Subject: Wood stove for our 2026 range

We sell heating to owners of older houses, and they keep asking for one thing: a freestanding wood stove with a glass door that also stores its own logs. We expect to sell 1,000 a year. Our cost aim is €1,100 each ex works, with no more than €40,000 of tooling.

It has to fit our usual hearth: at most 760 mm wide, 800 mm deep with handles and 1,050 mm high. Our installers' stair climber limits it to 240 kg. It connects to a 150 mm flue pipe going up, and to a 5 inch (127 mm) outside-air duct arriving from behind.

Merchants here sell logs cut to 500 mm, and those must go in the fire whole. We want about 10 kW. The log store needs an opening of at least 450 × 230 mm. Customers buy the view, so we need at least 400 × 200 mm of visible fire, behind glass that stays clean in normal use.

One hand control should set the fire. People turn stoves down too far at night, so nobody must be able to starve the fire completely. Ash is emptied cold every few days: give us at least 8 litres, carried outside without spilling.

We also want a fan to spread the heat, on 240 V. It should run only when the stove is warm, and the stove must burn properly in a power cut.

Expect rough use. Someone will push the open door past its stop with 100 N at the handle, and a 5 kg kettle will stand on top.

The stove must pass the type test to EN 16510, including the temperature limits for stored wood.

---

**What the brief comes to**

- **Fire width.** A 500 mm log needs room between the side bricks. I set 516 mm there and a 514 mm door opening.
- **Air.** 10 kW at about 70% efficiency is 14 kW of wood, or roughly 0.95 g/s. At twice the theoretical air, that needs about 8 l/s.
- **Door.** 100 N at the handle, 651 mm from the hinge pin, is 65 N·m on the stop.

**Decisions**

1. **The logs go under the fire.** A store beside the fire would make the stove 689 + 450 = 1,139 mm wide, against a limit of 760. Stacked, the stove is 935 mm high. A folded 1.9 mm pedestal carries the firebox and forms the store, whose opening is 496 × 245 mm.

2. **The firebox is welded steel plate.** Bolted cast plates would need a pattern each and cemented joints that can open with heat. One 6.35 mm plate folded to a U makes both sides and the back, so the rear corners have no seams. The floor is also 6.35 mm, the front 4.76 mm and the top 7.94 mm. Loose firebricks line the walls and most of the floor.

3. **Combustion air stays out of the ash.** Air could come up through the ash drawer and a grate. The drawer's mouth is about 472 × 69 mm, however, 13 times the area of the air control's port, so a drawer left ajar would let the fire run away. Instead, the rear spigot feeds an air box above and behind the drawer.

4. **Primary air washes the glass.** It passes a port of about 2,520 mm² into a hollow sill, climbs two front risers and leaves through a slot above the door opening. The risers' openings total 2,930 mm² and the slot 3,900 mm², so the port is the narrowest of them. Two 6 mm holes in the sill feed the foot of the fire.

5. **The damper cannot shut.** Its blade swings 38 degrees across the port, and a 16 mm hole in it always passes air (201 mm²). A spring compressed 3.76 mm at 29 N/mm presses it up with 109 N, so friction holds any setting.

6. **Secondary air comes from four tubes under the baffle.** A single row of holes in the back wall would lie over 300 mm from the baffle's front edge, where the smoke leaves. The tubes spread 95 jets, 928 mm² in all, under the whole baffle. Their supply has its own port that no control can close. They are stainless, and each locks at one end by a twist and grows freely at the other, so they need no thread in the flame.

7. **The door is one iron casting.** Glass seat, rope groove and hollow stiles come from one pattern, where a fabricated door would need each built up. The pane floats in glass-fibre tape, so it never touches iron. The frames leave 440 × 243 mm of the pane clear.

8. **The latch draws the door in.** Pushing the grip down runs a roller up a ramp and squeezes the 16 mm rope by 4 mm. Past a crest the door eases out 1.2 mm, which leaves about 18% squeeze and holds the roller in its seat.

9. **The hinge arms are also the door's stop.** The open door lands on them at 110 degrees. The load's lever to an arm's narrowest section is about 680 mm. With one arm taking everything, 100 N × 680 mm ÷ (12.7 × 12.6² / 6 mm³) is about 200 MPa, so the arms are S355.

10. **Ash drops through a plugged hole.** An iron plug closes the floor by its own weight. The drawer below holds 9.8 litres and has welded corners. It stands in its own steel lid. For carrying, the drawer is lifted out and the lid laid on top, where flanges on three sides and a hook at each front corner keep it from sliding off. A shield under the tray is the log store's ceiling. On it lies 25 mm of ceramic felt, as 12 mm of air alone could let the ceiling reach 95 °C, about 10 too many.

11. **The side panels are steel.** Soapstone at the panels' 13 mm depth would weigh about 31 kg against 9 kg. That would bring the stove to about 239 kg, 1 kg under the limit, and cost more. Stone is kept for two slabs on top.

12. **The fan only moves room air.** It hangs behind a rear shield and blows up and forward under the top cover. A thermal switch closes at 43 °C and opens at 32 °C. The fire itself runs on flue draught.

**How 1,000 a year shapes the pieces**

- **Plate and sheet:** laser-cut and folded, with no press dies. Most bends have an inside radius of one thickness. Threads in the firebox are cut after welding.
- **Door, legs, top facing, ash plug:** sand-cast grey iron, with draft and fillets, drilled in jigs.
- **Collars:** rolled and seam-welded.
- **Air tubes:** sawn from stock tube, with milled keyways; the jets are drilled from the keyway.
- **Latch roller:** turned in one chucking.
- **Grips:** routed beech, lacquered black.
- **Bought:** glass ceramic, rope, tape, bricks, baffle board, ceramic felt, soapstone, fan, switch, speed control, mains inlet, springs and fasteners.

**From bare box to lit stove**

1. Weld the firebox with its ducts, then the air box and pedestal; tap and paint.
2. Screw in the heat shield with its felt on it. Fit the base, damper, air box lid, and the drawer in its own lid.
3. Through the door opening, fit the deflector's guard, the bricks and the plug.
4. Hold up the baffle and lock the tubes under it, rear to front.
5. Bolt on the hinges, pin the glazed door to them and fit the catch.
6. Hang the side frames, legs and top facing on their keyholes.
7. Fit the air guide, then its grip, which is too tall for the slot.
8. Slide in trims and panels; screw them from behind.
9. Fit the rear shield, blower and switch case, then the cover and stones.

**Check against the brief**

- **Envelope:** met. 689 mm wide, 935 mm high and 710 mm deep from air grip to mains-inlet screws (776 mm while the door grip is lifted).
- **Mass:** met, 217 kg.
- **Flue and air duct:** met, with a 153 mm socket and a 126 mm spigot.
- **500 mm logs in the fire:** met for a log of true length, but with only 8 mm to spare: 508 mm at the narrowest, between the tabs that hold the side bricks. Sawn logs can vary by more, so the merchants' tolerance must be asked for, and the firebox widened if it is over 8 mm.
- **Log store opening:** met, 496 × 245 mm. Logs laid end-on stand about 15 mm proud of the legs.
- **View:** met, 440 × 225 mm seen straight on; the firebox's lintel hides the top 18 mm of the clear pane. **Clean glass:** to be tested.
- **10 kW:** short by the sum, and to be tested. Port, risers (in and out) and slot in series act as 1 ÷ √(1/2,520² + 2/2,930² + 1/3,900²) = 1,480 mm². The jets lie behind their own port and the rear duct's openings, and act as 1 ÷ √(1/1,460² + 1/1,950² + 1/3,060² + 1/928²) = 710 mm². At 12 Pa of draught, 0.6 × √(2 × 12 / 1.2) = 2.7 m/s through both gives about 5.9 l/s, before losses in the ducts, against 8 needed. These openings must grow, to sizes worked out for the whole air path.
- **One control that cannot starve the fire:** met, by the air knob, the bleed hole and the open secondary port.
- **Ash:** 9.8 litres to the brim, but 8 in use isn't shown. Ash falls through one 70 mm hole and heaps under it, so the drawer must be shaken level between times. A filling test must settle it, and more holes must follow if that fails. Carrying it out without spilling rests on the lid, and is to be tried with a full drawer. The lid's front edge lies on the drawer's pull, where the thumb holds it down.
- **Fan and power cut:** running only when warm is met by the thermal switch. The fire needs no current, but burning properly in a power cut waits for the larger air openings, and the heat at the stopped fan must be measured.
- **100 N on the open door:** the arms pass in bending, at about 200 MPa against the 355 at which S355 yields when cold. The hinge pins and bolts, and the door's iron where it lands on the arms (an estimated 85 MPa), are to be tested. There is no buffer, so the door must not be flung open. Rough use will fling it, so that need is not met: a sprung stay must catch it before the arms do, sized for that blow.
- **Kettle:** to be tested.
- **EN 16510:** to be tested, also with live embers in the drawer. Stored wood may reach 65 K above the room, about 85 °C. With 12 mm of air in place of the felt, I estimate 72 to 95 °C at the log store's ceiling, so the upper figure would fail. It puts the drawer's tray at 95 + 8 × 75 ÷ 14 = 138 °C, if the ceiling sheds 8 W/m²K and the air gap passes 14. With the felt (0.06 W/mK), a ceiling at 85 °C sheds 8 × 65 = 520 W/m², which takes a tray 520 × 0.025 ÷ 0.06 = 217 K hotter, at about 300 °C. The felt keeps some heat in the tray, but that leaves it ample room. Embers could still take it past 300 °C. The felt must then be thicker, for which the store's opening has 15 mm of height to give. These sums leave out the pedestal's walls, which bring heat down from the firebox floor to the logs; the type test must cover them too.
- **€1,100 and €40,000:** not costed, which must be done before release. Laser-cut sheet, five casting patterns, steel sides and bought electrics serve them.

Weak spots still open: the air box has no gasket, so it draws some room air, though only upstream of the damper; it needs one if the stove is to be room-sealed. The floor around the ash plug is bare steel, and needs cut bricks if it proves too hot. There are no levelling feet, and the door cannot be rehung on the other side. The buyer has yet to be asked about the seal, the feet and the door.

The model that follows still lacks the larger air openings and the door stay. Both hold up its release.

design.py (build123d, millimetres) builds the pieces and their assembly, and ends with product, the parts list, where each made piece names the folder of its shop programs. Its other words: bodies: what moves as one, the first standing still; joins: how the copies of a body hold; joints: a tree, each at 0 in the pose drawn; after: joints that move first; holds_by: the pair that keeps a setting, or hand, or load; stops: copies that meet at the end of a range; springs: their two ends; cables: drawn only; order: each copy with the way it comes from, and how far; show: about six seconds of the product at work; comes_out: pulls right out; carries: the load of its use; yearly: how many are made in a year; spec: the ratings, loads, sizes and flows of such a product. Part 1 of 2:

FILE: design.py
"""Freestanding wood stove with a log store. y runs back from the door's face."""
from itertools import pairwise
from math import atan, cos, degrees, radians, sin, tan

from build123d import *


# Sheet and plate gauges
GA20, GA18, GA16, GA14, GA11 = 0.91, 1.21, 1.52, 1.9, 3.04
PLATE, QUARTER, HEAVY, THICK, STOUT = 4.76, 6.35, 7.94, 9.53, 12.7
CLEAR = {3: 3.4, 4: 4.5, 5: 5.5, 6: 6.6}
PITCH = {3: 0.5, 4: 0.7, 5: 0.8, 6: 1}
TAPPER, TAPPER_PILOT = 4.2, 3.2
WELD_NUT_HOLE, LOCK_WASHER, LUG_T = 7, 0.5, 0.8  # DIN 929 M5, DIN 6798 A 4.3, ring terminal M4

# Overall
SIDE, DEPTH, TOP = 344.5, 503, 919
FACE_W, FACE_D, FACE_WALL, FACE_R, DRAFT = 687, 33, 7, 5, 2
STORE_X = 248

# Firebox; its heights count from the hearth
HEARTH = 426
BOX_X, BOX_Y, BOX_H, WALL, WALL_R = 297, 38, 450, QUARTER, 9
IN_X, IN_FRONT, IN_BACK, UNDER = BOX_X - WALL, BOX_Y + PLATE, DEPTH - WALL, HEARTH - WALL
BOX_TOP = HEARTH + BOX_H + HEAVY
MOUTH_X, SILL_Z, LINTEL_Z = 257, 84, 327
FLUE_D, FLUE_Y, FLUE_TOP, THROAT_D = 153, DEPTH - 111, 935, 140  # socket for a 150 flue pipe
RISER_Y, KNEE_Z, WASH_Y = 96, 394, 53
SILL_Y, PILOTS, PILOT_D = RISER_Y - 2 * GA11, [(-20, 50), (20, 50)], 6
DUCT_Y, DUCT_Z, DUCT_TOP, FEED_X = 459, 272, 366, 45
FEED_Y = DUCT_Y + 2 * GA11
TAB_L, TAB_YS, TAB_X, TAB_SIDE = 80, (176, 278, 380), 106, 254
GUARD_L, GUARD_W, GUARD_XS, GUARD_PLAY = 480, 64, (-200, 0, 200), 5
BLANKET, SLEEVE_D, SLEEVE_L, GUARD_WASHER = 6.4, 8, 7, 1.2  # the screws bear on the sleeves, so the guard floats on its felt
TUBE_D, TUBE_WALL, TUBE_L, JET_SPAN, TUBE_PITCH, TUBE_DROP = 25.4, 1.2, 527, 440, 83, 3.2
SEAT_D, SEAT_H, KEY_W, KEY_D, TWIST = 26, 27.8, 4, 2.5, 45
HOOK, KEYWAY_W, KEYWAY_HALF, NOTCH_W, KEYWAY_R = 4, 3.8, 7.3, 5.3, 1.6
TUBE_X = MOUTH_X + (GA11 + KEYWAY_W) / 2 + HOOK
TUBES = [(183 + TUBE_PITCH * i, 329 - TUBE_DROP * i) for i in range(4)]
JETS = [(30, 3.8), (30, 3.5), (20, 3.3), (15, 3.3)]  # count and drill, front to rear
BRICK_L, BRICK_W, BRICK_T, BRICK_GAP = 228.6, 114.3, 31.75, 1  # 9 x 4 1/2 x 1 1/4 inch splits
SHORT_BRICK, NARROW_BRICK, COURSE = 206, 54, BRICK_W + 0.5
BAFFLE = (508, 318, 32)
CHUTE_D, CHUTE_WALL, CHUTE_Y, CHUTE_L, PLUG_D = 76.2, 3, 204, 54, 96
LIP_Y, LIP_Z = -14, 437

# Pedestal and ash drawer
PED_X, PED_FRONT, PED_BACK, PED_MOUTH = 284, 62, 487, 259
BASE_H, BASE_Y = 21, 41
BASE_SCREWS = [(y, 9) for y in (120, 275, 430)]
INLET_D, INLET_L, INLET_X, INLET_Z = 126, 50, 128, 337  # spigot for a 5 inch air duct
STORE_TOP, SHIELD_RIM, CEILING_SCREWS = 266, 24, [(y, 14) for y in (120, 275, 430)]
FELT, FELT_Y = (544, 380, 25), 290  # lies on the heat shield, under the tray
TRAY_X, TRAY_Z, TRAY_FRONT, TRAY_BACK = 238, 294, 100, 430
LEAD_L, LEAD_OUT = 14, 8
DRAWER_W, DRAWER_L, DRAWER_H, PULL = 465, 330, 66, 54
PULL_X, LID_H, LID_OUT, LID_LIP = DRAWER_W / 2 - 16, 12, GA20 + 0.5, 20  # the drawer's lid, which it stands in
AIR_Z, AIR_RIM, LID_SCREWS = TRAY_Z + GA14 + DRAWER_H + 3, 19, [(-200, 13), (200, 13)]

# Air control
DAMPER_X, DAMPER_Y, DAMPER_DROP, ARM_W = 112, 66, 17, 22
HUB_R, JOGGLE, BLEED_AT, BLEED_D = 24, 44, 90, 16
DAMPER_SHOULDER = 16  # leaves its spring 3.8 short of free length, so that it presses with 110 N
AIR_OPEN, AIR_SHUT = -24, 14  # the lever's angle from straight ahead
ARM_Z = UNDER - DAMPER_DROP - PLATE / 2
KNOB, KNOB_R, KNOB_AT = (29, 36, 16), 4, 118
KNOB_SLOT, KNOB_SCREW, KNOB_KERF, KNOB_HOLE = 25, 6, 5, 8
GUIDE_W, GUIDE_H, GUIDE_Z, GUIDE_SCREW_X, GUIDE_PAD, SLOT_H = 610, 49, 402.5, 281, 3, 12

# Door; its heights count from its middle
DOOR_H, DOOR_Z, WINDOW, SIGHT = 397, 649.5, (499, 302), (440, 243)
GLASS_T, GLASS_LAP, SEAT_Y, TAPE, TAPE_FREE = 5, 6, 14.5, 2.4, 3
GLASS_FRAME_LAP = GLASS_LAP + 1  # the frames stay clear of the cast seat, and have room to grow in it
LAND_Y = SEAT_Y + GLASS_T + 2 * TAPE + GA20
ROPE_D, ROPE_OUT, ROPE_R, GROOVE_Y = 16, 34, 30, 26
CLIP_OUT = 15
CLIPS = [(x, s * (WINDOW[1] / 2 + CLIP_OUT), 90 * s) for s in (1, -1) for x in (-190, 0, 190)]
CLIPS += [(s * (WINDOW[0] / 2 + CLIP_OUT), z, 90 - 90 * s) for s in (1, -1) for z in (-80, 80)]
POCKET_IN, POCKET_OUT, POCKET_Z, SOCKET_H, BRIDGE_H = 295.5, 338.5, 176.5, 19, 10
PIN_X, PIN_Y, PIN_L, DOOR_OPEN, WASHER = 329, 20, 60, 110, 1.6
THRUST_Z = POCKET_Z - (FACE_D - PIN_Y + 6) * tan(radians(DRAFT))
HINGE_ZS = [s * (THRUST_Z - WASHER - STOUT / 2) for s in (1, -1)]
SET_Z, PIN_Z = (POCKET_Z + DOOR_H / 2) / 2, DOOR_H / 2 - 3 - PIN_L  # the pins reach into the hollow stile, and are drawn out through it
KEEP_Y, KEEP_Z = PIN_Y - 4, PIN_Z - 4  # a screw's head under the upper pin
PAD_Y, PAD, PAD_HOLES, PAD_PLAY = 74, (48, 58), [(-12, 20), (12, 20), (0, -20)], 4

# Latch; its sizes count from the lever's pivot
LEVER_X, PIVOT_Y, PIVOT_Z, LIFT = -322.5, 22, 2.5, 40
REACH, CATCH_UP, SEAT_LEAN, BOLT_UP, SHIM = 42, 38, 7.5, 50, 0.76
ROLLER_D, ROLLER_L, ROLLER_CROWN, ROLLER_BORE = 14, 9.6, 0.6, 8.1
LEVER_RISE, LEVER_HALF = 17, 16
GRIP, GRIP_R, GRIP_BACK, GRIP_TOP = (36, 18, 188), 3, -55, 27
TANG_D, TANG_TOP, TANG_H, GROOVE_W = 14, 24, 60, 9.7
FINGER, FINGER_DOWN = (14, 64), 145
GRIP_SCREWS = [(GRIP_BACK - 8, v) for v in (12, -22)]
SHOULDER, LUG_HALF, LATCH_Y = 10, 30, FACE_D + 2 * SHIM - PIVOT_Y

# Cladding
FRAME_Y, FRAME_Z, RETURN, FACING_X = 46, 5, 26, 321
HANGERS = [(y, z) for y in (114, 470) for z in (119, 436)]  # above the hearth
KEY_LIFT, FACING_LIFT, RETAINER_YS = 13, 8, (138, 440)
TRIM_Z, TRIM_H, PANEL_PITCH, PANEL_D, PANEL_X = 6, 10, 301.3, 13, SIDE - 2.4
PANEL_PLAY, PANEL_NOSE, TRIM_HALF = 3, 8, PANEL_D / 2 + 2 * GA20
PANEL_L, PANEL_H = DEPTH - FRAME_Y - 2 * GA16 - PANEL_PLAY, PANEL_PITCH - GA20
PANEL_ZS = [TRIM_Z + GA20 + PANEL_H / 2 + PANEL_PITCH * i for i in range(3)]
PANEL_SCREW_IN, PANEL_SCREW_UP = 8, (-100, 100)
BLANK_W, BLANK_H, BLANK_Z, BLANK_SCREW = 38, 150, 662, 67
LEG_W, LEG_TOP, LEG_SCREW_ZS, LEG_INNER = FACE_W / 2 - STORE_X, 427, (45, 375), 16
LEG_X = STORE_X + LEG_W / 2
LEG_SCREWS, LEG_PAD = [(FACING_X - LEG_X, z) for z in LEG_SCREW_ZS], (GUIDE_SCREW_X - LEG_X, GUIDE_Z)
BADGE, BADGE_Z = (37, 20), 40
BROW_Z, NOTCH_Z, BROW_BOSS = 856, 890, 31
COVER_Y, COVER_H, COVER_HOLE = 35, 8.5, 205
COVER_TABS = [(0, BOX_Y + 1), (-130, 205), (130, 205)]
STONE_T, STONE_FRONT, STONE_TIP, STONE_WAIST = 11, 245, (295, 286), 236

# Rear shield and blower; heights count from the hearth
SHIELD_X, SHIELD_Y, SHIELD_LOW, SHIELD_TOP, SHIELD_SLOPE = 245, 555, -10, 484, 21
SHIELD_SCREWS = [(x, z) for x in (-258, 258) for z in (50, 410)]
CASE, CASE_X, CASE_Z = (390, 115, 80), -27, 52
CASE_SCREWS = [(x, v) for x in (-205, 205) for v in (-40, 40)]
FAN, FAN_X = (240, 90, 72), 66
FAN_SCREWS = [(x, d) for x in (-110, 110) for d in (16, 62)]
MAINS_X, MAINS_HOLES, CONTROL_D, EARTH = -148, (-18, 18), 46, (-130, 30)
STAT_X, STAT_Z, STAT_HOLES, BOND_Z, GROMMET_D, GROMMET_AT = -180, 375, (-12, 12), 160, 22, 60
HOOD, HOOD_LOW, HOOD_TOP = (50, 40), CASE_Z + CASE[1] / 2 + 1, STAT_Z + 30  # the switch case
HOOD_SCREWS = [(x, z) for x in (-34, 34) for z in (BOND_Z, STAT_Z)]

X, Y, Z = Vector(1, 0, 0), Vector(0, 1, 0), Vector(0, 0, 1)
CUT, LOW, HIGH = Mode.SUBTRACT, (Align.CENTER, Align.CENTER, Align.MIN), (Align.CENTER, Align.CENTER, Align.MAX)


def front(y):
    """The plane at depth y, seen from the front; it extrudes toward the viewer."""
    return Plane.XZ.offset(-y)


PARTING, BACK = front(FACE_WALL), front(FACE_D)


def facing(point, way):
    return Plane(point, z_dir=way).location


class Strip(BaseSketchObject):
    """Section of sheet t thick, folded at the corners to an inside radius of r, or else t. The metal lies left of the line."""

    def __init__(self, t, *corners, r=None):
        line = [Vector(p) for p in corners]
        ways = [(b - a).normalized() for a, b in pairwise(line)]
        first, last = Z.cross(ways[0]) * t, Z.cross(ways[-1]) * t
        with BuildSketch() as section:
            with BuildLine():
                for skin in (0, 1):
                    here = line[0] + first * skin
                    for corner, (u, v) in zip(line[1:], pairwise(ways)):
                        outside = u.cross(v).Z > 0
                        leg = ((r or t) + t * outside) * tan(radians(u.get_angle(v)) / 2)
                        start, end = corner - u * leg + Z.cross(u) * t * skin, corner + v * leg + Z.cross(v) * t * skin
                        Line(here, start)
                        TangentArc(start, end, tangent=u)
                        here = end
                    Line(here, line[-1] + last * skin)
                Line(line[0], line[0] + first)
                Line(line[-1], line[-1] + last)
            make_face()
        super().__init__(section.sketch)


class Span(BaseSketchObject):
    """Rectangle between two corners, rounded to r."""

    def __init__(self, x0, y0, x1, y1, r=0, mode=Mode.ADD):
        face = Face.make_rect(abs(x1 - x0), abs(y1 - y0))
        face = face.fillet_2d(r, face.vertices()) if r else face
        super().__init__(Pos((x0 + x1) / 2, (y0 + y1) / 2) * face, mode=mode)


def holes(plane, points, d, depth):
    with BuildSketch(plane) as rounds, Locations(*points):
        Circle(d / 2)
    extrude(rounds.sketch, -depth, mode=CUT)


def blind_threads(plane, points, d, depth):
    """Tapped from behind, toward the viewer; the tap drill goes three pitches deeper."""
    holes(plane, points, d, -depth)
    holes(plane, points, d - PITCH[d], -depth - 3 * PITCH[d])


def pan(t, length, width, depth):
    """A tray on z = 0 with four flanges, relieved and closed at the corners."""
    a, b = length / 2, width / 2
    with BuildPart() as tray:
        for plane, half, across in ((Plane.XZ, a, b), (Plane.YZ, b, a)):
            with BuildSketch(plane):
                Strip(t, (-half, depth), (-half, 0), (half, 0), (half, depth))
            extrude(amount=across - 2 * t - 0.5, both=True)
        with BuildSketch(Plane.XY.offset(depth)):
            with GridLocations(length - t, 0, 2, 1):
                Rectangle(t, width - 2 * t - 1)
            with GridLocations(0, width - t, 1, 2):
                Rectangle(length, t)
        extrude(amount=2 * t + 1 - depth)
    return tray.part


def pad_holes(z):
    return [(PAD_Y + u, z + v) for u, v in PAD_HOLES]


def widened(size, by):
    return size[0] + 2 * by, size[1] + 2 * by


# ---------------------------------------------------------------- firebox

def box_plan():
    with BuildSketch() as plan:
        Span(-BOX_X, BOX_Y, BOX_X, DEPTH)
        fillet(plan.vertices().group_by(Axis.Y)[-1], WALL_R + WALL)
    return plan.sketch


def make_floor_plate():
    with BuildPart() as plate:
        with BuildSketch():
            add(box_plan())
            Span(-FEED_X - 4, FEED_Y + 4, FEED_X + 4, PED_BACK - GA14 - 1, 3, CUT)  # secondary air port
            with Locations((DAMPER_X, DAMPER_Y)):  # primary air port
                Polygon((-40, 11), (-70, 20), (-110, 20), (-110, -20), (-70, -20), (-40, -11), mode=CUT)
        extrude(amount=-WALL)
        holes(Plane.XY, [(0, CHUTE_Y)], CHUTE_D - 2 * CHUTE_WALL, WALL)
        holes(Plane.XY, [(DAMPER_X, DAMPER_Y)], 6, WALL)
    return plate.part


def make_firebox_shell():
    door = DOOR_Z - HEARTH
    with BuildPart() as shell:
        with BuildSketch():
            Strip(WALL, (BOX_X, IN_FRONT), (BOX_X, DEPTH), (-BOX_X, DEPTH), (-BOX_X, IN_FRONT), r=WALL_R)
        extrude(amount=BOX_H)
        holes(Plane.YZ.offset(BOX_X), HANGERS + [p for z in HINGE_ZS for p in pad_holes(door + z)], 6, WALL)
        holes(Plane.YZ.offset(-IN_X), HANGERS + pad_holes(door + PIVOT_Z + CATCH_UP), 6, WALL)
        holes(front(IN_BACK), SHIELD_SCREWS, 5, WALL)
    return shell.part


def make_front_plate():
    with BuildPart() as plate:
        with BuildSketch(Plane.XZ):
            Span(-BOX_X, 0, BOX_X, BOX_H)
            Span(-MOUTH_X, SILL_Z, MOUTH_X, LINTEL_Z, 3, CUT)
        extrude(amount=-PLATE)
    return plate.part


def make_top_plate():
    with BuildPart() as plate:
        extrude(box_plan(), HEAVY)
        holes(Plane.XY.offset(HEAVY), [(0, FLUE_Y)], THROAT_D, HEAVY)
    return plate.part


def ring(outside, wall, length):
    with BuildPart() as tube:
        with BuildSketch():
            Circle(outside / 2)
            Circle(outside / 2 - wall, mode=CUT)
        extrude(amount=length)
    return tube.part


def make_flue_collar():
    height = FLUE_TOP - BOX_TOP
    with BuildPart() as collar:
        add(ring(FLUE_D + 2 * GA11, GA11, height))
        for turn in (0, 120, 240):  # the flue pipe's three screws
            holes(Plane.XZ.rotated((0, 0, turn)).offset(FLUE_D), [(0, height - 8)], 4, FLUE_D)
    return collar.part


def make_inlet_collar():
    return ring(INLET_D, GA14, INLET_L)


def make_ash_chute():
    return ring(CHUTE_D, CHUTE_WALL, CHUTE_L)


def make_front_riser():
    with BuildPart() as riser:
        with BuildSketch():
            Strip(GA11, (IN_X, RISER_Y), (MOUTH_X, RISER_Y), (MOUTH_X, IN_FRONT))
        extrude(amount=BOX_H / 2, both=True)
        with BuildSketch(Plane.YZ.offset(MOUTH_X)), Locations((DAMPER_Y, 0)), GridLocations(0, BOX_H - 66, 1, 2):
            RectangleRounded(32, 46, 3)  # in from the sill, out to the deflector
        extrude(amount=GA11, mode=CUT)
    return riser.part


def make_sill():
    with BuildPart() as sill:
        with BuildSketch(Plane.YZ):
            Strip(GA11, (SILL_Y, 0), (SILL_Y, SILL_Z), (IN_FRONT, SILL_Z))
        extrude(amount=MOUTH_X, both=True)
        holes(front(SILL_Y - GA11), PILOTS, PILOT_D, GA11)  # pilot air for the foot of the fire
    return sill.part


SLOPE = Plane((0, (WASH_Y + SILL_Y) / 2, (KNEE_Z - LINTEL_Z) / 2), X, (0, KNEE_Z - LINTEL_Z, WASH_Y - SILL_Y))


def make_air_deflector():
    with BuildPart() as deflector:
        with BuildSketch(Plane.YZ):
            Strip(GA11, (WASH_Y, 0), (SILL_Y, KNEE_Z - LINTEL_Z), (SILL_Y, BOX_H - LINTEL_Z))
        extrude(amount=MOUTH_X, both=True)
        holes(SLOPE, [(x, 0) for x in GUARD_XS], WELD_NUT_HOLE, GA11)
    return deflector.part


def make_deflector_guard(t=GA20, hole=SLEEVE_D + 0.4):
    with BuildPart() as guard:
        with BuildSketch():
            RectangleRounded(GUARD_L, GUARD_W, 4)
            Circle(hole / 2, mode=CUT)
            with Locations(*[(x, 0) for x in GUARD_XS if x]):  # it grows from its middle
                SlotCenterToCenter(GUARD_PLAY, hole, mode=CUT)
        extrude(amount=t)
    return guard.part


def make_rear_riser():
    x, depth = FEED_X + 10, IN_BACK - FEED_Y
    with BuildPart() as riser:
        with BuildSketch():
            Strip(GA11, (-x, depth), (-x, 0), (x, 0), (x, depth))
        extrude(amount=DUCT_Z)
    return riser.part


def duct_section(depth):
    Strip(GA11, (depth, DUCT_TOP - DUCT_Z), (0, DUCT_TOP - DUCT_Z), (0, 0), (depth, 0))


def make_rear_duct():
    depth = IN_BACK - DUCT_Y
    with BuildPart() as duct:
        with BuildSketch(Plane.YZ):
            duct_section(depth)
        extrude(amount=MOUTH_X, both=True)
        with BuildSketch():
            Span(-FEED_X, 16, FEED_X, depth + 5, 3)  # in from the rear riser
        extrude(amount=GA11, mode=CUT)
    return duct.part


def air_channel(seat):
    depth = IN_X - MOUTH_X
    with BuildPart() as channel:
        with BuildSketch(front(IN_BACK)):
            duct_section(depth)
        extrude(amount=IN_BACK - RISER_Y)
        fillet(channel.edges().filter_by(Axis.Z).group_by(Axis.Y)[-1].group_by(Axis.X)[-1], WALL_R)  # fits the shell's bend
        with BuildSketch(Plane.YZ):
            Span(DUCT_Y + 6, 17, IN_BACK - 6, DUCT_TOP - DUCT_Z - 17, 3)  # in from the rear duct
            with Locations(*[(y, z - DUCT_Z) for y, z in TUBES]):
                add(seat)
        extrude(amount=GA11, mode=CUT)
    return channel.part


def make_right_air_channel():
    with BuildSketch() as seat, Locations((0, (SEAT_H - TUBE_D) / 2)):
        SlotOverall(SEAT_H, SEAT_D, rotation=90)  # the tubes enter at a slant of 17 degrees, and grow through it
    return air_channel(seat.sketch)


def make_left_air_channel():
    with BuildSketch() as seat:
        with Locations((0, (SEAT_D - TUBE_D) / 2)):
            Circle(SEAT_D / 2)
        Span(-KEY_W / 2, TUBE_D / 2 - KEY_D, KEY_W / 2, SEAT_D, mode=CUT)  # the key
    return mirror(air_channel(seat.sketch), Plane.YZ)


def make_brick_tab():
    with BuildPart() as tab:
        with BuildSketch(Plane.XZ):
            Strip(GA11, (26, 0), (0, 0), (0, -32))
        extrude(amount=TAB_L / 2, both=True)
    return tab.part


def make_air_tube(count, d):
    """Its left end has a notch that passes over the channel's key, and a keyway that a twist locks it by."""
    with BuildPart() as tube:
        add(ring(TUBE_D, TUBE_WALL, TUBE_L), rotation=(0, 90, 0))
        jets = [(TUBE_X + JET_SPAN * (i / (count - 1) - 0.5), 0) for i in range(count)]
        holes(Plane.XZ.rotated((20 + TWIST / 2, 0, 0)).offset(TUBE_D), jets, d, TUBE_D)  # once locked, forward and 20 degrees down
        with BuildSketch():
            Span(-HOOK, KEYWAY_HALF - NOTCH_W, HOOK + KEYWAY_W, KEYWAY_HALF, KEYWAY_R)
            Span(HOOK, -KEYWAY_HALF, HOOK + KEYWAY_W, KEYWAY_HALF, KEYWAY_R)
        extrude(amount=TUBE_D, mode=CUT)
    return tube.part


def plug_casting():
    with BuildPart() as plug:
        with BuildSketch():
            Circle(PLUG_D / 2)
        extrude(amount=8, taper=DRAFT)
        with BuildSketch(Plane.XY.rotated((180, 0, 0))):
            Circle(CHUTE_D / 2 - 5)
        extrude(amount=6, taper=10)
        with BuildSketch(Plane.XY.offset(8)):
            SlotOverall(60, 10)
        extrude(amount=24, taper=DRAFT)
        fillet([e for face in plug.faces() for root in face.inner_wires() for e in root.edges()], 2)
    return plug.part


def make_ash_plug():
    with BuildPart() as plug:
        add(plug_casting())
        holes(front(-10), [(0, 21)], 12, 20)  # for the poker
    return plug.part


def make_ash_lip():
    with BuildPart() as lip:
        with BuildSketch():
            Span(-FACE_W / 2, LIP_Y, FACE_W / 2, BOX_Y, 6)
        extrude(amount=QUARTER)
    return lip.part


def make_cover_tab():
    height = TOP - GA16 - BOX_TOP
    with BuildPart() as tab:
        with BuildSketch(Plane.YZ):
            Strip(GA14, (0, height - GA14), (28, height - GA14), (28, 0), (54, 0))
        extrude(amount=20, both=True)
    return tab.part

# ---------------------------------------------------------------- pedestal, drawer and air control

def make_pedestal():
    half = [(PED_MOUTH, PED_FRONT), (PED_X, PED_FRONT), (PED_X, PED_BACK)]
    with BuildPart() as pedestal:
        with BuildSketch():
            Strip(GA14, *half, *[(-x, y) for x, y in reversed(half)])
        extrude(amount=UNDER)
        with BuildSketch(front(PED_BACK)):  # the inlet opens into the air box only
            with Locations((INLET_X, INLET_Z)):
                Circle(INLET_D / 2 - 4)
            Span(0, 0, PED_X, TRAY_Z + 2 * GA14, mode=CUT)
        extrude(amount=GA14, mode=CUT)
        holes(Plane.YZ.offset(PED_X), BASE_SCREWS + [(y, STORE_TOP + z) for y, z in CEILING_SCREWS], CLEAR[4], 2 * PED_X)
    return pedestal.part


def make_base():
    x, back = PED_X - GA14, PED_BACK - GA14 - 0.5
    with BuildPart() as base:
        with BuildSketch(front(back - 5)):
            Strip(GA14, (x, 0), (x, BASE_H), (-x, BASE_H), (-x, 0))
        extrude(amount=back - PED_FRONT - 10)
        with BuildSketch(Plane.YZ):
            Strip(GA14, (back, 0), (back, BASE_H), (BASE_Y, BASE_H), (BASE_Y, 0))
        extrude(amount=PED_MOUTH - 0.5, both=True)
        holes(Plane.YZ.offset(x), BASE_SCREWS, TAPPER_PILOT, 2 * x)
    return base.part

def make_heat_shield():
    """The ceiling of the log store, from wall to wall. It doesn't touch the drawer's tray."""
    x, nose, back = PED_X - GA14, TRAY_FRONT - 4, PED_BACK - GA14
    with BuildPart() as shield:
        with BuildSketch(front(back - 5)):
            Strip(GA16, (-x, SHIELD_RIM), (-x, 0), (x, 0), (x, SHIELD_RIM))
        extrude(amount=back - PED_FRONT - 9)
        with BuildSketch():
            Span(-TRAY_X, 0, TRAY_X, nose + 5)  # room for the hand under the drawer's pull
        extrude(amount=GA16, mode=CUT)
        with BuildSketch(Plane.YZ):
            Strip(GA16, (nose, SHIELD_RIM), (nose, 0), (back, 0), (back, SHIELD_RIM))
        extrude(amount=TRAY_X - 3, both=True)
        holes(Plane.YZ.offset(x), CEILING_SCREWS, TAPPER_PILOT, 2 * x)
    return shield.part


def make_drawer_tray():
    """Carries the drawer; above and behind that, it is the walls of the air box."""
    height, ceiling, back, root = UNDER - TRAY_Z, AIR_Z - TRAY_Z, PED_BACK - GA14, TRAY_FRONT - 3
    with BuildPart() as tray:
        with BuildSketch(front(back)):
            Strip(GA14, (-TRAY_X, height), (-TRAY_X, 0), (TRAY_X, 0), (TRAY_X, height))
        extrude(amount=back - TRAY_FRONT)
        with BuildSketch(Plane.XY.offset(height)):
            Span(TRAY_X - GA14, BOX_Y, TRAY_X, TRAY_FRONT)
            mirror(about=Plane.YZ)
        extrude(amount=ceiling - height)
        with BuildSketch(Plane.XY.offset(6)):  # the walls flare and the floor turns down, to lead the drawer in
            Strip(GA14, (TRAY_X + LEAD_OUT + GA14, PED_FRONT), (TRAY_X, PED_FRONT + LEAD_L + 4), (TRAY_X, TRAY_FRONT))
            mirror(about=Plane.YZ)
        extrude(amount=ceiling - 9)
        with BuildSketch(Plane.YZ):
            Strip(GA14, (root - LEAD_L, -LEAD_OUT), (root, 0), (TRAY_FRONT, 0))
        extrude(amount=TRAY_X - 20, both=True)
    return tray.part


def make_air_box_floor():
    """Parts the combustion air from the ash. It keeps the drawer from tipping, and its back wall stops it."""
    stop, foot = TRAY_BACK - GA14, TRAY_Z + GA14 - AIR_Z
    with BuildPart() as floor:
        with BuildSketch(Plane.YZ):
            Strip(GA14, (BOX_Y, AIR_RIM), (BOX_Y, 0), (stop, 0), (stop, foot))
        extrude(amount=TRAY_X - GA14, both=True)
        chamfer(floor.edges().filter_by(Axis.Y).group_by(Axis.Z)[0], GA14)  # clears the tray's bends
        holes(Plane.XY.offset(GA14), [(0, CHUTE_Y)], CHUTE_D + 1, GA14)
        holes(Plane.XY.offset(GA14), [(DAMPER_X, DAMPER_Y)], 10, GA14)  # for the driver of the damper's screw
        holes(front(BOX_Y), LID_SCREWS, TAPPER_PILOT, GA14)
    return floor.part


def make_air_box_lid():
    with BuildPart() as lid:  # the damper goes in and out behind it
        with BuildSketch(Plane.XZ):
            Span(-TRAY_X, 0, TRAY_X, HEARTH - AIR_Z - 1, 2)
            Span(DAMPER_X - 27, UNDER - PLATE - AIR_Z - 1, DAMPER_X + 20, HEARTH, 1, CUT)  # for the lever
            with Locations(*LID_SCREWS):
                Circle(CLEAR[4] / 2, mode=CUT)
        extrude(amount=GA16)
    return lid.part


def make_ash_drawer():
    y, top = -DRAWER_L / 2, DRAWER_H - GA18
    with BuildPart() as drawer:
        add(pan(GA18, DRAWER_W, DRAWER_L, DRAWER_H))  # its corners are welded shut
        with BuildSketch(front(y)):
            Span(-PULL_X - 0.5, top - 4, PULL_X + 0.5, DRAWER_H)
        extrude(amount=-GA18, mode=CUT)
        with BuildSketch(Plane.YZ):
            Strip(GA18, (y - PULL + 10, top - 20), (y - PULL, top - 20), (y - PULL, top), (y, top), (y, top - 20))  # pull, its edge turned in
        extrude(amount=PULL_X, both=True)
    return drawer.part


def make_drawer_lid():
    """The drawer stands in it. Laid on top for carrying, it hooks over the front corners, beside the pull."""
    y = -DRAWER_L / 2 - LID_OUT
    with BuildPart() as lid:
        add(pan(GA20, DRAWER_W + 2 * LID_OUT, DRAWER_L + 2 * LID_OUT, LID_H))
        with BuildSketch(front(y)):
            Span(-PULL_X - 1, 0, PULL_X + 1, LID_H)
        extrude(amount=-2 * GA20, mode=CUT)
        with BuildSketch():  # runs on flat, over the pull
            Span(-PULL_X, y - LID_LIP, PULL_X, y + 3)
        extrude(amount=GA20)
    return lid.part


def make_damper():
    tip = KNOB_AT - KNOB[1] / 2 + KNOB_SLOT - 0.5
    with BuildPart() as damper:
        with BuildSketch(Plane.YZ):
            Strip(PLATE, (0, 0), (-JOGGLE, 0), (-JOGGLE - DAMPER_DROP, -DAMPER_DROP), (-tip, -DAMPER_DROP))
        extrude(amount=ARM_W / 2, both=True)
        with BuildSketch():
            Circle(HUB_R)
            Polygon((0, 8), (-68, 25), (-118, 25), (-118, -25), (-68, -25), (0, -8), rotation=-AIR_SHUT)
            with PolarLocations(BLEED_AT, 1, 180 - AIR_SHUT):  # the least air that the fire and the glass get
                Circle(BLEED_D / 2, mode=CUT)
        extrude(amount=-PLATE)
        holes(Plane.XY, [(0, 0)], 8.4, PLATE)  # loose enough for a pressed knob to land in the guide's slot
        holes(Plane.XY.offset(-DAMPER_DROP), [(0, KNOB_SCREW - KNOB_AT)], 4, PLATE)
    return damper.part


def make_air_grip():
    width, length, height = KNOB
    with BuildPart() as grip:
        Box(*KNOB)
        fillet(grip.edges(), KNOB_R)
        with BuildSketch(Plane.YZ):
            Span(length / 2 - KNOB_SLOT, -KNOB_KERF / 2, length, KNOB_KERF / 2)
        extrude(amount=width, both=True, mode=CUT)
        with Locations(facing((0, KNOB_SCREW, -height / 2), -Z)):
            CounterSinkHole(CLEAR[4] / 2, 4.5, KNOB_HOLE, 90)
    return grip.part


def make_air_guide():
    arm, inset = DAMPER_Y + GUIDE_PAD + QUARTER, SLOT_H / 2 - ((SLOT_H / 2) ** 2 - (PLATE / 2) ** 2) ** 0.5
    left, right = (DAMPER_X + arm * tan(a) + s * (ARM_W / 2 / cos(a) + inset) for a, s in ((radians(AIR_OPEN), -1), (radians(AIR_SHUT), 1)))
    with BuildPart() as guide:
        with BuildSketch(Plane.XZ):
            RectangleRounded(GUIDE_W, GUIDE_H, 2)
            with Locations(((left + right) / 2, ARM_Z - GUIDE_Z)):
                SlotOverall(right - left, SLOT_H, mode=CUT)  # its ends stop the damper
            with GridLocations(2 * GUIDE_SCREW_X, 0, 2, 1):
                Circle(CLEAR[6] / 2, mode=CUT)
        extrude(amount=QUARTER)
    return guide.part


# ---------------------------------------------------------------- door, hinges and latch

def cast_slab(outline):
    """A slab drafted both ways from the parting, which lies behind its front wall, and rounded at the front."""
    with BuildPart() as slab:
        extrude(PARTING * outline, FACE_WALL, taper=DRAFT / 2)
        extrude(PARTING * outline, FACE_WALL - FACE_D, taper=DRAFT / 2)
        fillet(slab.faces().sort_by(Axis.Y)[0].edges(), FACE_R)
    return slab.part


def door_casting():
    swing = radians(LIFT - LEVER_RISE)
    slot_top = PIVOT_Z + (LEVER_HALF + PIVOT_Y * sin(swing)) / cos(swing)  # stops the lifted lever; the other end stops its fall
    socket = POCKET_Z - SOCKET_H
    bridges = [-POCKET_Z, *[PIVOT_Z + s * BOLT_UP + half for s in (-1, 1) for half in (-10, 10)], POCKET_Z]
    with BuildSketch() as outline:
        RectangleRounded(FACE_W, DOOR_H, FACE_R + 1)
        RectangleRounded(*WINDOW, 3, mode=CUT)
    with BuildPart() as recess:  # the stile is shallower under the upper pin, and takes the screw that keeps it up
        with BuildSketch(BACK):
            Span(PIN_X - 16, KEEP_Z - 20, POCKET_OUT - 1, socket - BRIDGE_H, 4)
        extrude(amount=FACE_D - KEEP_Y, taper=DRAFT)
        fillet(recess.faces().sort_by(Axis.Y)[0].edges(), 2)
    with BuildPart() as door:
        add(cast_slab(outline.sketch))
        for out, radius, floor in ((GLASS_LAP + TAPE_FREE + 0.7, 4, SEAT_Y), (ROPE_OUT - 12, ROPE_R - 12, LAND_Y)):  # glass seat, clip land
            with BuildSketch(BACK):
                RectangleRounded(*widened(WINDOW, out), radius)
            extrude(amount=FACE_D - floor, taper=DRAFT, mode=CUT)
        with BuildSketch(BACK):  # rope groove
            RectangleRounded(*widened(WINDOW, ROPE_OUT + ROPE_D / 2), ROPE_R + ROPE_D / 2)
            RectangleRounded(*widened(WINDOW, ROPE_OUT - ROPE_D / 2), ROPE_R - ROPE_D / 2, mode=CUT)
        extrude(amount=FACE_D - GROOVE_Y, taper=DRAFT, mode=CUT)
        with BuildSketch(BACK):  # hollow stiles
            Span(POCKET_IN, BRIDGE_H - socket, POCKET_OUT, KEEP_Z - 7, 4)
            for s in (1, -1):  # a socket for each hinge: its pin is borne at both ends
                Span(POCKET_IN, s * socket, POCKET_OUT, s * POCKET_Z, 3.2)
            for low, high in zip(bridges[::2], bridges[1::2]):
                Span(-POCKET_OUT, low, -POCKET_IN, high, 4)
        extrude(amount=FACE_D - FACE_WALL, taper=DRAFT, mode=CUT)
        floors = door.faces().filter_by(lambda f: f.is_planar and f.normal_at().Y > 0.99 and f.center().Y < FACE_D - 1)
        fillet([e for f in floors for e in f.outer_wire().edges()] + floors.sort_by(Axis.Y)[-1].inner_wires()[0].edges(), 2)
        add(recess.part, mode=CUT)
        with BuildSketch(front(0)):
            Span(LEVER_X - 6.5, slot_top - TANG_H - 2.5, LEVER_X + 6.5, slot_top, 1.5)
        extrude(amount=-FACE_WALL, taper=DRAFT, mode=CUT)
    return door.part


def make_door():
    with BuildPart() as door:
        add(door_casting())
        blind_threads(front(LAND_Y), [(x, z) for x, z, _ in CLIPS], 4, 9)
        blind_threads(front(KEEP_Y), [(PIN_X, KEEP_Z)], 4, 9)
        blind_threads(BACK, [(LEVER_X, PIVOT_Z + v) for v in (-BOLT_UP, BOLT_UP)], 6, 14)
        holes(front(PIN_Y), [(PIN_X, -SET_Z), (PIN_X, SET_Z)], 5, FACE_D - PIN_Y)
        holes(Plane.XY.offset(DOOR_H / 2), [(PIN_X, PIN_Y)], 6.03, DOOR_H)
    return door.part


def make_glass():
    with BuildPart() as glass:
        with BuildSketch(front(SEAT_Y + TAPE)):
            Rectangle(*widened(WINDOW, GLASS_LAP))
        extrude(amount=-GLASS_T)
    return glass.part


def make_glass_tape():
    with BuildPart() as tape:
        with BuildSketch(front(SEAT_Y + TAPE - TAPE_FREE)):
            RectangleRounded(*widened(WINDOW, GLASS_LAP + TAPE_FREE), TAPE_FREE + 1)
            Rectangle(*widened(WINDOW, 0.5), mode=CUT)
        extrude(amount=-GLASS_T - 2 * TAPE_FREE)
        fillet([e for f in tape.faces().filter_by(Plane.XZ) for e in f.outer_wire().edges()], TAPE_FREE)
        add(make_glass(), mode=CUT)
    return tape.part


def make_door_rope():
    with BuildPart() as rope:
        with BuildSketch(Plane.XZ) as course:
            RectangleRounded(*widened(WINDOW, ROPE_OUT), ROPE_R)
        with BuildSketch(Plane.YZ.shift_origin((0, 0, WINDOW[1] / 2 + ROPE_OUT))) as section:
            Circle(ROPE_D / 2)
        sweep(section.sketch, course.sketch.wire())
    return rope.part


def make_glass_frame():
    (w, h), (a, b) = (v / 2 for v in widened(WINDOW, GLASS_FRAME_LAP)), (v / 2 for v in SIGHT)
    with BuildPart() as frame:
        with BuildSketch(Plane.XZ) as outline:
            Polygon((w, h), (-w, h), (-w, 0.3 - b), (-a, 0.3 - b), (-a, b), (w, b))
            fillet(outline.vertices().group_by(Axis.Y)[-1], 4)
        extrude(amount=GA20)
    return frame.part


def make_glass_clip():
    with BuildPart() as clip:
        with BuildSketch(Plane.XZ):
            Span(-CLIP_OUT, -8, 4.5, 8, 2)
            Circle(CLEAR[4] / 2, mode=CUT)
        extrude(amount=-GA16)
    return clip.part


def make_hinge_arm():
    root, tail = BOX_X + QUARTER - PIN_X, PAD_Y + PAD[0] / 2 - PIN_Y - 2
    toe, heel = (Vector(x, FACE_D - PIN_Y).rotate(Axis.Z, DOOR_OPEN) for x in (7, 16))  # the open door's back lands flat between them
    with BuildPart() as arm:
        with BuildSketch() as outline:
            Polygon((0, toe.Y), toe, heel, (-12, 24), (-12, 56), (root + 5, tail), (root, tail), (root, 24),
                    (-31, 17), (-31, -3), (-26, -9), (-12, -9), (0, -6))
            fillet(outline.vertices().filter_by_position(Axis.Y, -10, 25).filter_by_position(Axis.X, -32, -1), 2)
            Circle(6.5)
            Circle(3.05, mode=CUT)
        extrude(amount=STOUT / 2, both=True)
    return arm.part


def make_hinge_plate(t=QUARTER):
    with BuildPart() as plate:
        with BuildSketch(Plane.YZ):
            RectangleRounded(*PAD, 4)
            with Locations(*PAD_HOLES):
                SlotCenterToCenter(PAD_PLAY, CLEAR[6], mode=CUT)  # sets the rope's squeeze
        extrude(amount=t)
    return plate.part


def make_catch_spacer():
    return make_hinge_plate(PLATE)


def make_catch():
    r, pad = ROLLER_D / 2, PAD_Y - PIVOT_Y
    crest, back, top = (34.5, -5.8), pad + PAD[0] / 2, CATCH_UP + PAD[1] / 2
    seat = crest[0] - (r - crest[1]) * tan(radians(SEAT_LEAN))  # past the crest the rope eases the door 1.2 out, and holds the roller up
    with BuildPart() as catch:
        with BuildSketch(Plane.YZ) as outline:
            Polygon((20, -17), (25.5, -17), (31.8, -11.5), crest, (seat, r), (back, r), (back, top), (28, top), (20, 40))
            fillet(outline.vertices().sort_by_distance((seat, r))[0], r - 1)
            fillet(outline.vertices().group_by(Axis.Y)[-1] + outline.vertices().group_by(Axis.Y)[0], 2)
        extrude(amount=-HEAVY)
        holes(Plane.YZ, [(pad + u, CATCH_UP + v) for u, v in PAD_HOLES], CLEAR[6], HEAVY)
    return catch.part


def make_handle_lever():
    rise, nose, heel = radians(LEVER_RISE), GRIP_BACK - TANG_D, TANG_TOP - TANG_H
    crown = LEVER_HALF / cos(rise)
    with BuildPart() as lever:
        with BuildSketch(Plane.YZ):
            Polygon((nose, TANG_TOP), (nose, heel), (GRIP_BACK, heel), (-28, -28), (-19, -34.4), (0, -16), (REACH, -7),
                    (REACH, 7), (0, crown), (GRIP_BACK, crown + GRIP_BACK * tan(rise)), (GRIP_BACK, TANG_TOP))
            with Locations((REACH, 0)):
                Circle(7)
        extrude(amount=THICK / 2, both=True)
        for points, d in (([(0, 0)], 8.3), ([(REACH, 0)], 6), (GRIP_SCREWS, 4)):
            holes(Plane.YZ.offset(THICK / 2), points, d, THICK)
    return lever.part


def make_door_grip():
    width, depth, length = GRIP
    with BuildPart() as grip:
        with Locations((0, GRIP_BACK - depth / 2, GRIP_TOP)):
            Box(*GRIP, align=HIGH)
        fillet(grip.edges(), GRIP_R)
        with BuildSketch(front(GRIP_BACK)), Locations((0, GRIP_TOP - FINGER_DOWN)):
            SlotOverall(FINGER[1], FINGER[0], rotation=90)
        extrude(amount=depth, mode=CUT)
        fillet(grip.edges(Select.LAST).filter_by(lambda e: e.length != depth and abs(e.bounding_box().size.Y) < 0.1), GRIP_R)
        with BuildSketch(front(GRIP_BACK)), Locations((0, TANG_TOP)):
            SlotCenterToCenter(2 * TANG_H, GROOVE_W, rotation=90)
        extrude(amount=TANG_D, mode=CUT)
        with Locations(*[facing((-width / 2, u, v), -X) for u, v in GRIP_SCREWS]):
            CounterSinkHole(CLEAR[4] / 2, 4.5, width / 2, 90)
    return grip.part


def make_latch_shim():
    with BuildPart() as shim:  # forked: it slides out sideways once the guide's bolts are slack
        with BuildSketch(Plane.XZ):
            Span(-20, -BOLT_UP - 10, 20, BOLT_UP + 10, 2)
            Span(-15, 10 - BOLT_UP, 30, BOLT_UP - 10, 2, CUT)
            with Locations((15, -BOLT_UP), (15, BOLT_UP)):
                SlotCenterToCenter(30, CLEAR[6], mode=CUT)
        extrude(amount=-SHIM)
    return shim.part


def make_handle_guide():
    with BuildPart() as guide:
        with BuildSketch(front(LATCH_Y)):
            Span(-14.5, -BOLT_UP - 10, 20, BOLT_UP + 10, 3)
            RectangleRounded(SHOULDER + 0.6, 2 * LUG_HALF, 1, mode=CUT)  # takes the lever's side loads
            with GridLocations(0, 2 * BOLT_UP, 1, 2):
                Circle(CLEAR[6] / 2, mode=CUT)
        extrude(amount=-PLATE)
    return guide.part


def make_pivot_lug():
    with BuildPart() as lug:
        with BuildSketch(Plane.YZ.offset(SHOULDER / 2)) as outline:
            Polygon((-10, -12), (LATCH_Y, -LUG_HALF), (LATCH_Y, LUG_HALF), (-10, 12))
            fillet(outline.vertices().group_by(Axis.X)[0], 5)
            Circle(3.05, mode=CUT)
        extrude(amount=PLATE)
    return lug.part


def make_roller():
    end, bore = ROLLER_D / 2 - ROLLER_CROWN, ROLLER_BORE / 2
    with BuildPart() as roller:
        with BuildSketch(Plane.XZ):
            with BuildLine():
                ThreePointArc((end, 0), (ROLLER_D / 2, ROLLER_L / 2), (end, ROLLER_L))
                Polyline((end, ROLLER_L), (bore, ROLLER_L), (bore, 0), (end, 0))
            make_face()
        revolve(axis=Axis.Z)
    return roller.part


# ---------------------------------------------------------------- cladding

def side_frame():
    a, top = SIDE - BOX_X, TOP - GA16
    flange, rear, outside = front(FRAME_Y), front(DEPTH - GA16), Plane.YZ.offset(GA16)
    with BuildPart() as frame:
        with BuildSketch(Plane.XY.offset(FRAME_Z)):
            Strip(GA16, (a, DEPTH - RETURN), (a, DEPTH), (0, DEPTH), (0, FRAME_Y), (a, FRAME_Y), (a, FRAME_Y + RETURN))
        extrude(amount=top - FRAME_Z)
        with BuildSketch(Plane.XY.offset(top)):  # what is left stands inside the top cover and locates it
            Span(a - 4, 0, a, DEPTH)
            Span(0, DEPTH - 4, a, DEPTH)
        extrude(amount=GA16 - COVER_H - 0.5, mode=CUT)
        windows = [(DOOR_Z + z - 32 - KEY_LIFT, DOOR_Z + z + 32, 25) for z in HINGE_ZS] + [(DOOR_Z - 40, DOOR_Z + 72, 35)]
        for low, high, reach in windows:  # hinges and catch, on both sides, though the door is not reversible
            with BuildSketch(Plane.XY.offset(low)):
                Span(0, FRAME_Y, reach, PAD_Y + PAD[0] / 2 + 3)
            extrude(amount=high - low, mode=CUT)
        with BuildSketch(outside):
            for low, high in ((70, 420), (480, 850), (BOX_TOP, TOP + 60)):  # the last lets the jacket's warm air out under the cover
                Span(RETAINER_YS[0] + 24, low, RETAINER_YS[1] - 24, high, 30)
            with Locations(*[(y, HEARTH + z - KEY_LIFT) for y, z in HANGERS]):
                Circle(6)
                SlotCenterPoint((0, KEY_LIFT / 2), (0, KEY_LIFT - 0.3), CLEAR[6])
        extrude(amount=-GA16, mode=CUT)
        with BuildSketch(flange), Locations(*[(FACING_X - BOX_X, z) for z in (*LEG_SCREW_ZS, BROW_Z + BROW_BOSS)]):  # keyholes for the facings
            SlotCenterPoint((0, FACING_LIFT / 2), (0, 0.3), CLEAR[6])
            SlotCenterPoint((0, (FACING_LIFT + KEY_LIFT) / 2), (0, KEY_LIFT), 13)
        extrude(amount=-GA16, mode=CUT)
        with BuildSketch(rear), Locations(*[(PANEL_X - PANEL_SCREW_IN - BOX_X, z + v) for z in PANEL_ZS for v in PANEL_SCREW_UP]):
            SlotCenterToCenter(5, 5, rotation=90)  # for the scatter in the stack of panels
        extrude(amount=-GA16, mode=CUT)
    return frame.part


def make_left_frame():
    return mirror(side_frame(), Plane.YZ)


def make_right_frame():
    with BuildPart() as frame:
        add(side_frame())
        holes(front(FRAME_Y), [(BLANK_W / 2 + 2, BLANK_Z + v) for v in (-BLANK_SCREW, BLANK_SCREW)], TAPPER_PILOT, GA16)
    return frame.part


def make_latch_cover():
    with BuildPart() as cover:
        with BuildSketch(Plane.XZ):
            RectangleRounded(BLANK_W, BLANK_H, 2)
            with GridLocations(0, 2 * BLANK_SCREW, 1, 2):
                Circle(CLEAR[4] / 2, mode=CUT)
        extrude(amount=GA16)
    return cover.part

def make_panel_retainer():
    reach = PANEL_X - PANEL_D / 2 - TRIM_HALF - 0.5 - BOX_X - GA16
    with BuildPart() as retainer:
        with BuildSketch(Plane.XY.offset(1)):
            Strip(GA18, (0, 10), (0, -10), (reach, -10))
        extrude(amount=TOP - 20)
        with BuildSketch(front(-10)):
            Span(reach, 1, reach + 12, TRIM_Z)  # the toe that carries the panels
        extrude(amount=-GA18)
    return retainer.part


def make_side_panel():
    """Turned top for bottom, one panel fits either side."""
    with BuildPart() as panel:
        add(pan(GA18, PANEL_L, PANEL_H, PANEL_D))
        with BuildSketch(Plane.YZ.offset(-PANEL_L / 2)):  # the front flange is lower, so that the latch lever passes it
            Span(GA18 - PANEL_H / 2, PANEL_NOSE, PANEL_H / 2 - GA18, PANEL_D)
        extrude(amount=GA18, mode=CUT)
        holes(Plane.YZ.offset(PANEL_L / 2), [(v, PANEL_SCREW_IN) for v in PANEL_SCREW_UP], TAPPER_PILOT, GA18)
    return panel.part


def make_trim():
    with BuildPart() as trim:
        with BuildSketch(Plane.XZ):
            Strip(GA20, (-TRIM_HALF, TRIM_H / 2), (-TRIM_HALF, 0), (TRIM_HALF, 0), (TRIM_HALF, TRIM_H))
        extrude(amount=(DEPTH - FRAME_Y) / 2 - RETURN - 0.5, both=True)
    return trim.part


def hollow_facing(outline, bosses, boss_length):
    """A cast facing, hollow from behind, with bosses that reach back to the frames."""
    with BuildPart() as casting:
        add(cast_slab(outline(0, FACE_R + 1)))
        extrude(BACK * outline(FACE_WALL - 1, 5), FACE_D - FACE_WALL, taper=DRAFT, mode=CUT)
        with BuildSketch(front(FRAME_Y)), Locations(*bosses):
            SlotOverall(boss_length, 14, rotation=90)
        extrude(amount=FRAME_Y - FACE_WALL, taper=-DRAFT)
        fillet(casting.faces().filter_by(Plane.XZ).sort_by_distance((0, FACE_WALL, 20))[0].edges(), 3)
    return casting.part

def leg_casting():
    def outline(inset, r):
        return Span(inset - LEG_W / 2, FRAME_Z + inset, LEG_W / 2 - inset, LEG_TOP - inset, r, Mode.PRIVATE)

    casting = hollow_facing(outline, LEG_SCREWS, 16)
    with BuildPart() as leg:
        add(casting)
        with BuildSketch(BACK):  # the inner wall is lower
            Span(-LEG_W, FRAME_Z + 12, 0, LEG_TOP - 12)
        extrude(amount=FACE_D - LEG_INNER, taper=10, mode=CUT)
        with BuildSketch(front(0)), Locations(LEG_PAD):
            Circle(12)
        extrude(amount=GUIDE_PAD, taper=45)
    return leg.part


def leg():
    with BuildPart() as casting:
        add(leg_casting())
        blind_threads(front(FRAME_Y), LEG_SCREWS, 6, 12)
        holes(front(-GUIDE_PAD), [LEG_PAD], 6, GUIDE_PAD + FACE_WALL)
    return casting.part


def make_left_leg():
    return mirror(leg(), Plane.YZ)


def make_right_leg():
    with BuildPart() as casting:
        add(leg())
        holes(front(0), [(0, BADGE_Z)], 5, FACE_WALL)
    return casting.part


def top_facing_casting():
    def outline(inset, r):
        with BuildSketch() as shape:
            Span(inset - SIDE, inset, SIDE - inset, TOP - BROW_Z - inset)
            Span(-STORE_X - inset, NOTCH_Z - BROW_Z - inset, STORE_X + inset, TOP, mode=CUT)  # warm air outlet
            fillet(shape.vertices(), r)
        return shape.sketch

    return hollow_facing(outline, [(x, BROW_BOSS) for x in (-FACING_X, FACING_X)], 32)


def make_top_facing():
    with BuildPart() as casting:
        add(top_facing_casting())
        blind_threads(front(FRAME_Y), [(x, BROW_BOSS) for x in (-FACING_X, FACING_X)], 6, 12)
    return casting.part


def make_badge():
    with BuildPart() as badge:
        with BuildSketch(Plane.XZ):
            Ellipse(*BADGE)
        extrude(amount=GA14)
    return badge.part


def make_top_cover():
    middle = (COVER_Y + DEPTH) / 2
    with BuildPart() as cover:
        add(pan(GA16, 2 * SIDE, DEPTH - COVER_Y, COVER_H), rotation=(180, 0, 0))
        with BuildSketch():
            Span(-190, 90 - middle, 190, 195 - middle, 15)  # lets heat up to the stones
            with Locations((0, FLUE_Y - middle)):
                Circle(COVER_HOLE / 2)
        extrude(amount=-GA16, mode=CUT)
    return cover.part


def make_top_stone():
    x, y = STONE_TIP
    with BuildPart() as stone:
        with BuildSketch() as outline:
            with BuildLine():
                Polyline((0, STONE_WAIST), (0, 0), (STONE_FRONT, 0), STONE_TIP)
                TangentArc((0, STONE_WAIST), (x, y), tangent=(1, 0))
            make_face()
            fillet(outline.vertices().sort_by(Axis.Y)[-1], 12)
        extrude(amount=STONE_T / 2, both=True)
        chamfer(stone.edges().filter_by(Axis.Z, reverse=True), 2)
    return stone.part


# ---------------------------------------------------------------- rear shield and blower

def make_rear_shield():
    x, y, foot, knee = SHIELD_X, SHIELD_Y - DEPTH, SHIELD_X + 23, SHIELD_TOP - SHIELD_SLOPE
    fan = CASE_X + FAN_X
    with BuildPart() as shield:
        with BuildSketch(Plane.XY.offset(SHIELD_LOW + 4)):
            Strip(GA18, (foot, GA18), (x, GA18), (x, y), (-x, y), (-x, GA18), (-foot, GA18))
        extrude(amount=knee - SHIELD_LOW - 6)
        with BuildSketch(Plane.YZ):
            Strip(GA18, (3, SHIELD_LOW), (y, SHIELD_LOW), (y, knee), (y - SHIELD_SLOPE, SHIELD_TOP), (1, SHIELD_TOP))
        extrude(amount=x - 3, both=True)
        with BuildSketch(front(1)):
            Strip(GA18, (x, knee + 2), (x, SHIELD_TOP), (-x, SHIELD_TOP), (-x, knee + 2))
        extrude(amount=SHIELD_SLOPE + 4 - y)
        with BuildSketch(front(y)):
            Span(fan - FAN[0] / 2 + 8, CASE_Z - 8, fan + FAN[0] / 2 - 8, CASE_Z + 32, 4)  # the fan's mouth
        extrude(amount=GA18, mode=CUT)
        holes(front(0), SHIELD_SCREWS, CLEAR[5], GA18)
        holes(front(y - GA18), [(CASE_X + u, CASE_Z + v) for u, v in CASE_SCREWS] + [(STAT_X + u, z) for u, z in HOOD_SCREWS], TAPPER_PILOT, GA18)
        holes(front(y - GA18), [(STAT_X, STAT_Z + v) for v in STAT_HOLES], 2.2, GA18)
    return shield.part


def make_switch_case():
    """Covers the thermal switch and its leads, outside the rear shield, from the blower's case up."""
    x, depth = HOOD[0] / 2, HOOD[1]
    with BuildPart() as case:
        with BuildSketch(Plane.XY.offset(HOOD_LOW)):
            Strip(GA18, (x + 18, GA18), (x, GA18), (x, depth), (-x, depth), (-x, GA18), (-x - 18, GA18))
        extrude(amount=HOOD_TOP - HOOD_LOW - 3)
        with BuildSketch(Plane.YZ):
            Strip(GA18, (depth, HOOD_LOW), (depth, HOOD_TOP), (0.5, HOOD_TOP))
        extrude(amount=x - 3, both=True)
        holes(front(0), HOOD_SCREWS, CLEAR[4], GA18)
    return case.part


def make_blower_case():
    x, v, depth = CASE[0] / 2, CASE[1] / 2, CASE[2]
    with BuildPart() as case:
        add(pan(GA18, *CASE[:2], depth - 3))
        with BuildSketch(Plane.XZ):
            Strip(GA18, (x, depth - 20), (x, depth - GA18), (x + 18, depth - GA18))
            mirror(about=Plane.YZ)
        extrude(amount=v - 4, both=True)
        with BuildSketch():
            with Locations((FAN_X, -5)), GridLocations(78, 9, 3, 9):
                SlotOverall(72, 6.5)
            with Locations((MAINS_X, 0)):
                RectangleRounded(31.6, 27.6, 1)
        extrude(amount=GA18, mode=CUT)
        holes(Plane.XY.offset(GA18), [(MAINS_X, u) for u in MAINS_HOLES], CLEAR[3], GA18)
        holes(Plane.XY.offset(depth), CASE_SCREWS, CLEAR[4], GA18)
        holes(front(-v), [(FAN_X + u, d) for u, d in FAN_SCREWS], CLEAR[4], GA18)
        holes(front(v - GA18), [(STAT_X - CASE_X, GROMMET_AT)], GROMMET_D, GA18)
        holes(Plane.YZ.offset(GA18 - x), [(0, CONTROL_D)], 10.2, GA18)
    return case.part


# ---------------------------------------------------------------- bought parts

def slab(*size):
    with BuildPart() as block:
        Box(*size, align=LOW)
    return block.part


def hexagon(across, height):
    with BuildSketch() as flats:
        RegularPolygon(across / 2, 6, major_radius=False)
    return extrude(flats.sketch, height)


def screw(d, length, head, across, height):
    with BuildPart() as part:
        Cylinder(d / 2, length, align=HIGH)
        if head == "hex":
            hexagon(across, height)
        elif head == "sunk":
            Cone(d / 2, across / 2, height, align=HIGH)
        else:
            Cylinder(across / 2, height, align=LOW)
            fillet(part.edges().sort_by(Axis.Z)[-1], height * (0.8 if head == "round" else 0.1))
        if head != "hex":
            with BuildSketch(Plane.XY.offset(0 if head == "sunk" else height)):
                RegularPolygon(d / 3, 6, major_radius=False)
            extrude(amount=-0.6 * height, mode=CUT)
    return part.part


def shoulder_screw(shoulder, length, d, thread, across, height):
    with BuildPart() as part:
        add(screw(d, length + thread, "cap", across, height))
        Cylinder(shoulder / 2, length, align=HIGH)
    return part.part


def nut(d, across, height):
    with BuildPart() as part:
        hexagon(across, height)
        Hole(d / 2)
    return part.part


def weld_nut():
    with BuildPart() as part:
        hexagon(10, 4)
        Cylinder(WELD_NUT_HOLE / 2 - 0.1, 0.7, align=HIGH)
        Hole(2.5)
    return part.part


def make_grommet():
    with BuildPart() as grommet:
        with BuildSketch(Plane.XZ):
            Span(GROMMET_D / 2 - 3, -2, GROMMET_D / 2 + 2.5, GA18 + 2, 1)
            Span(GROMMET_D / 2, 0, GROMMET_D, GA18, mode=CUT)
            Span(GROMMET_D / 2 + 1, -3, GROMMET_D, 0, mode=CUT)  # the lip that is pushed through
        revolve(axis=Axis.Z)
    return grommet.part


def rod(d, length, align=HIGH):
    with BuildPart() as part:
        Cylinder(d / 2, length, align=align)
    return part.part
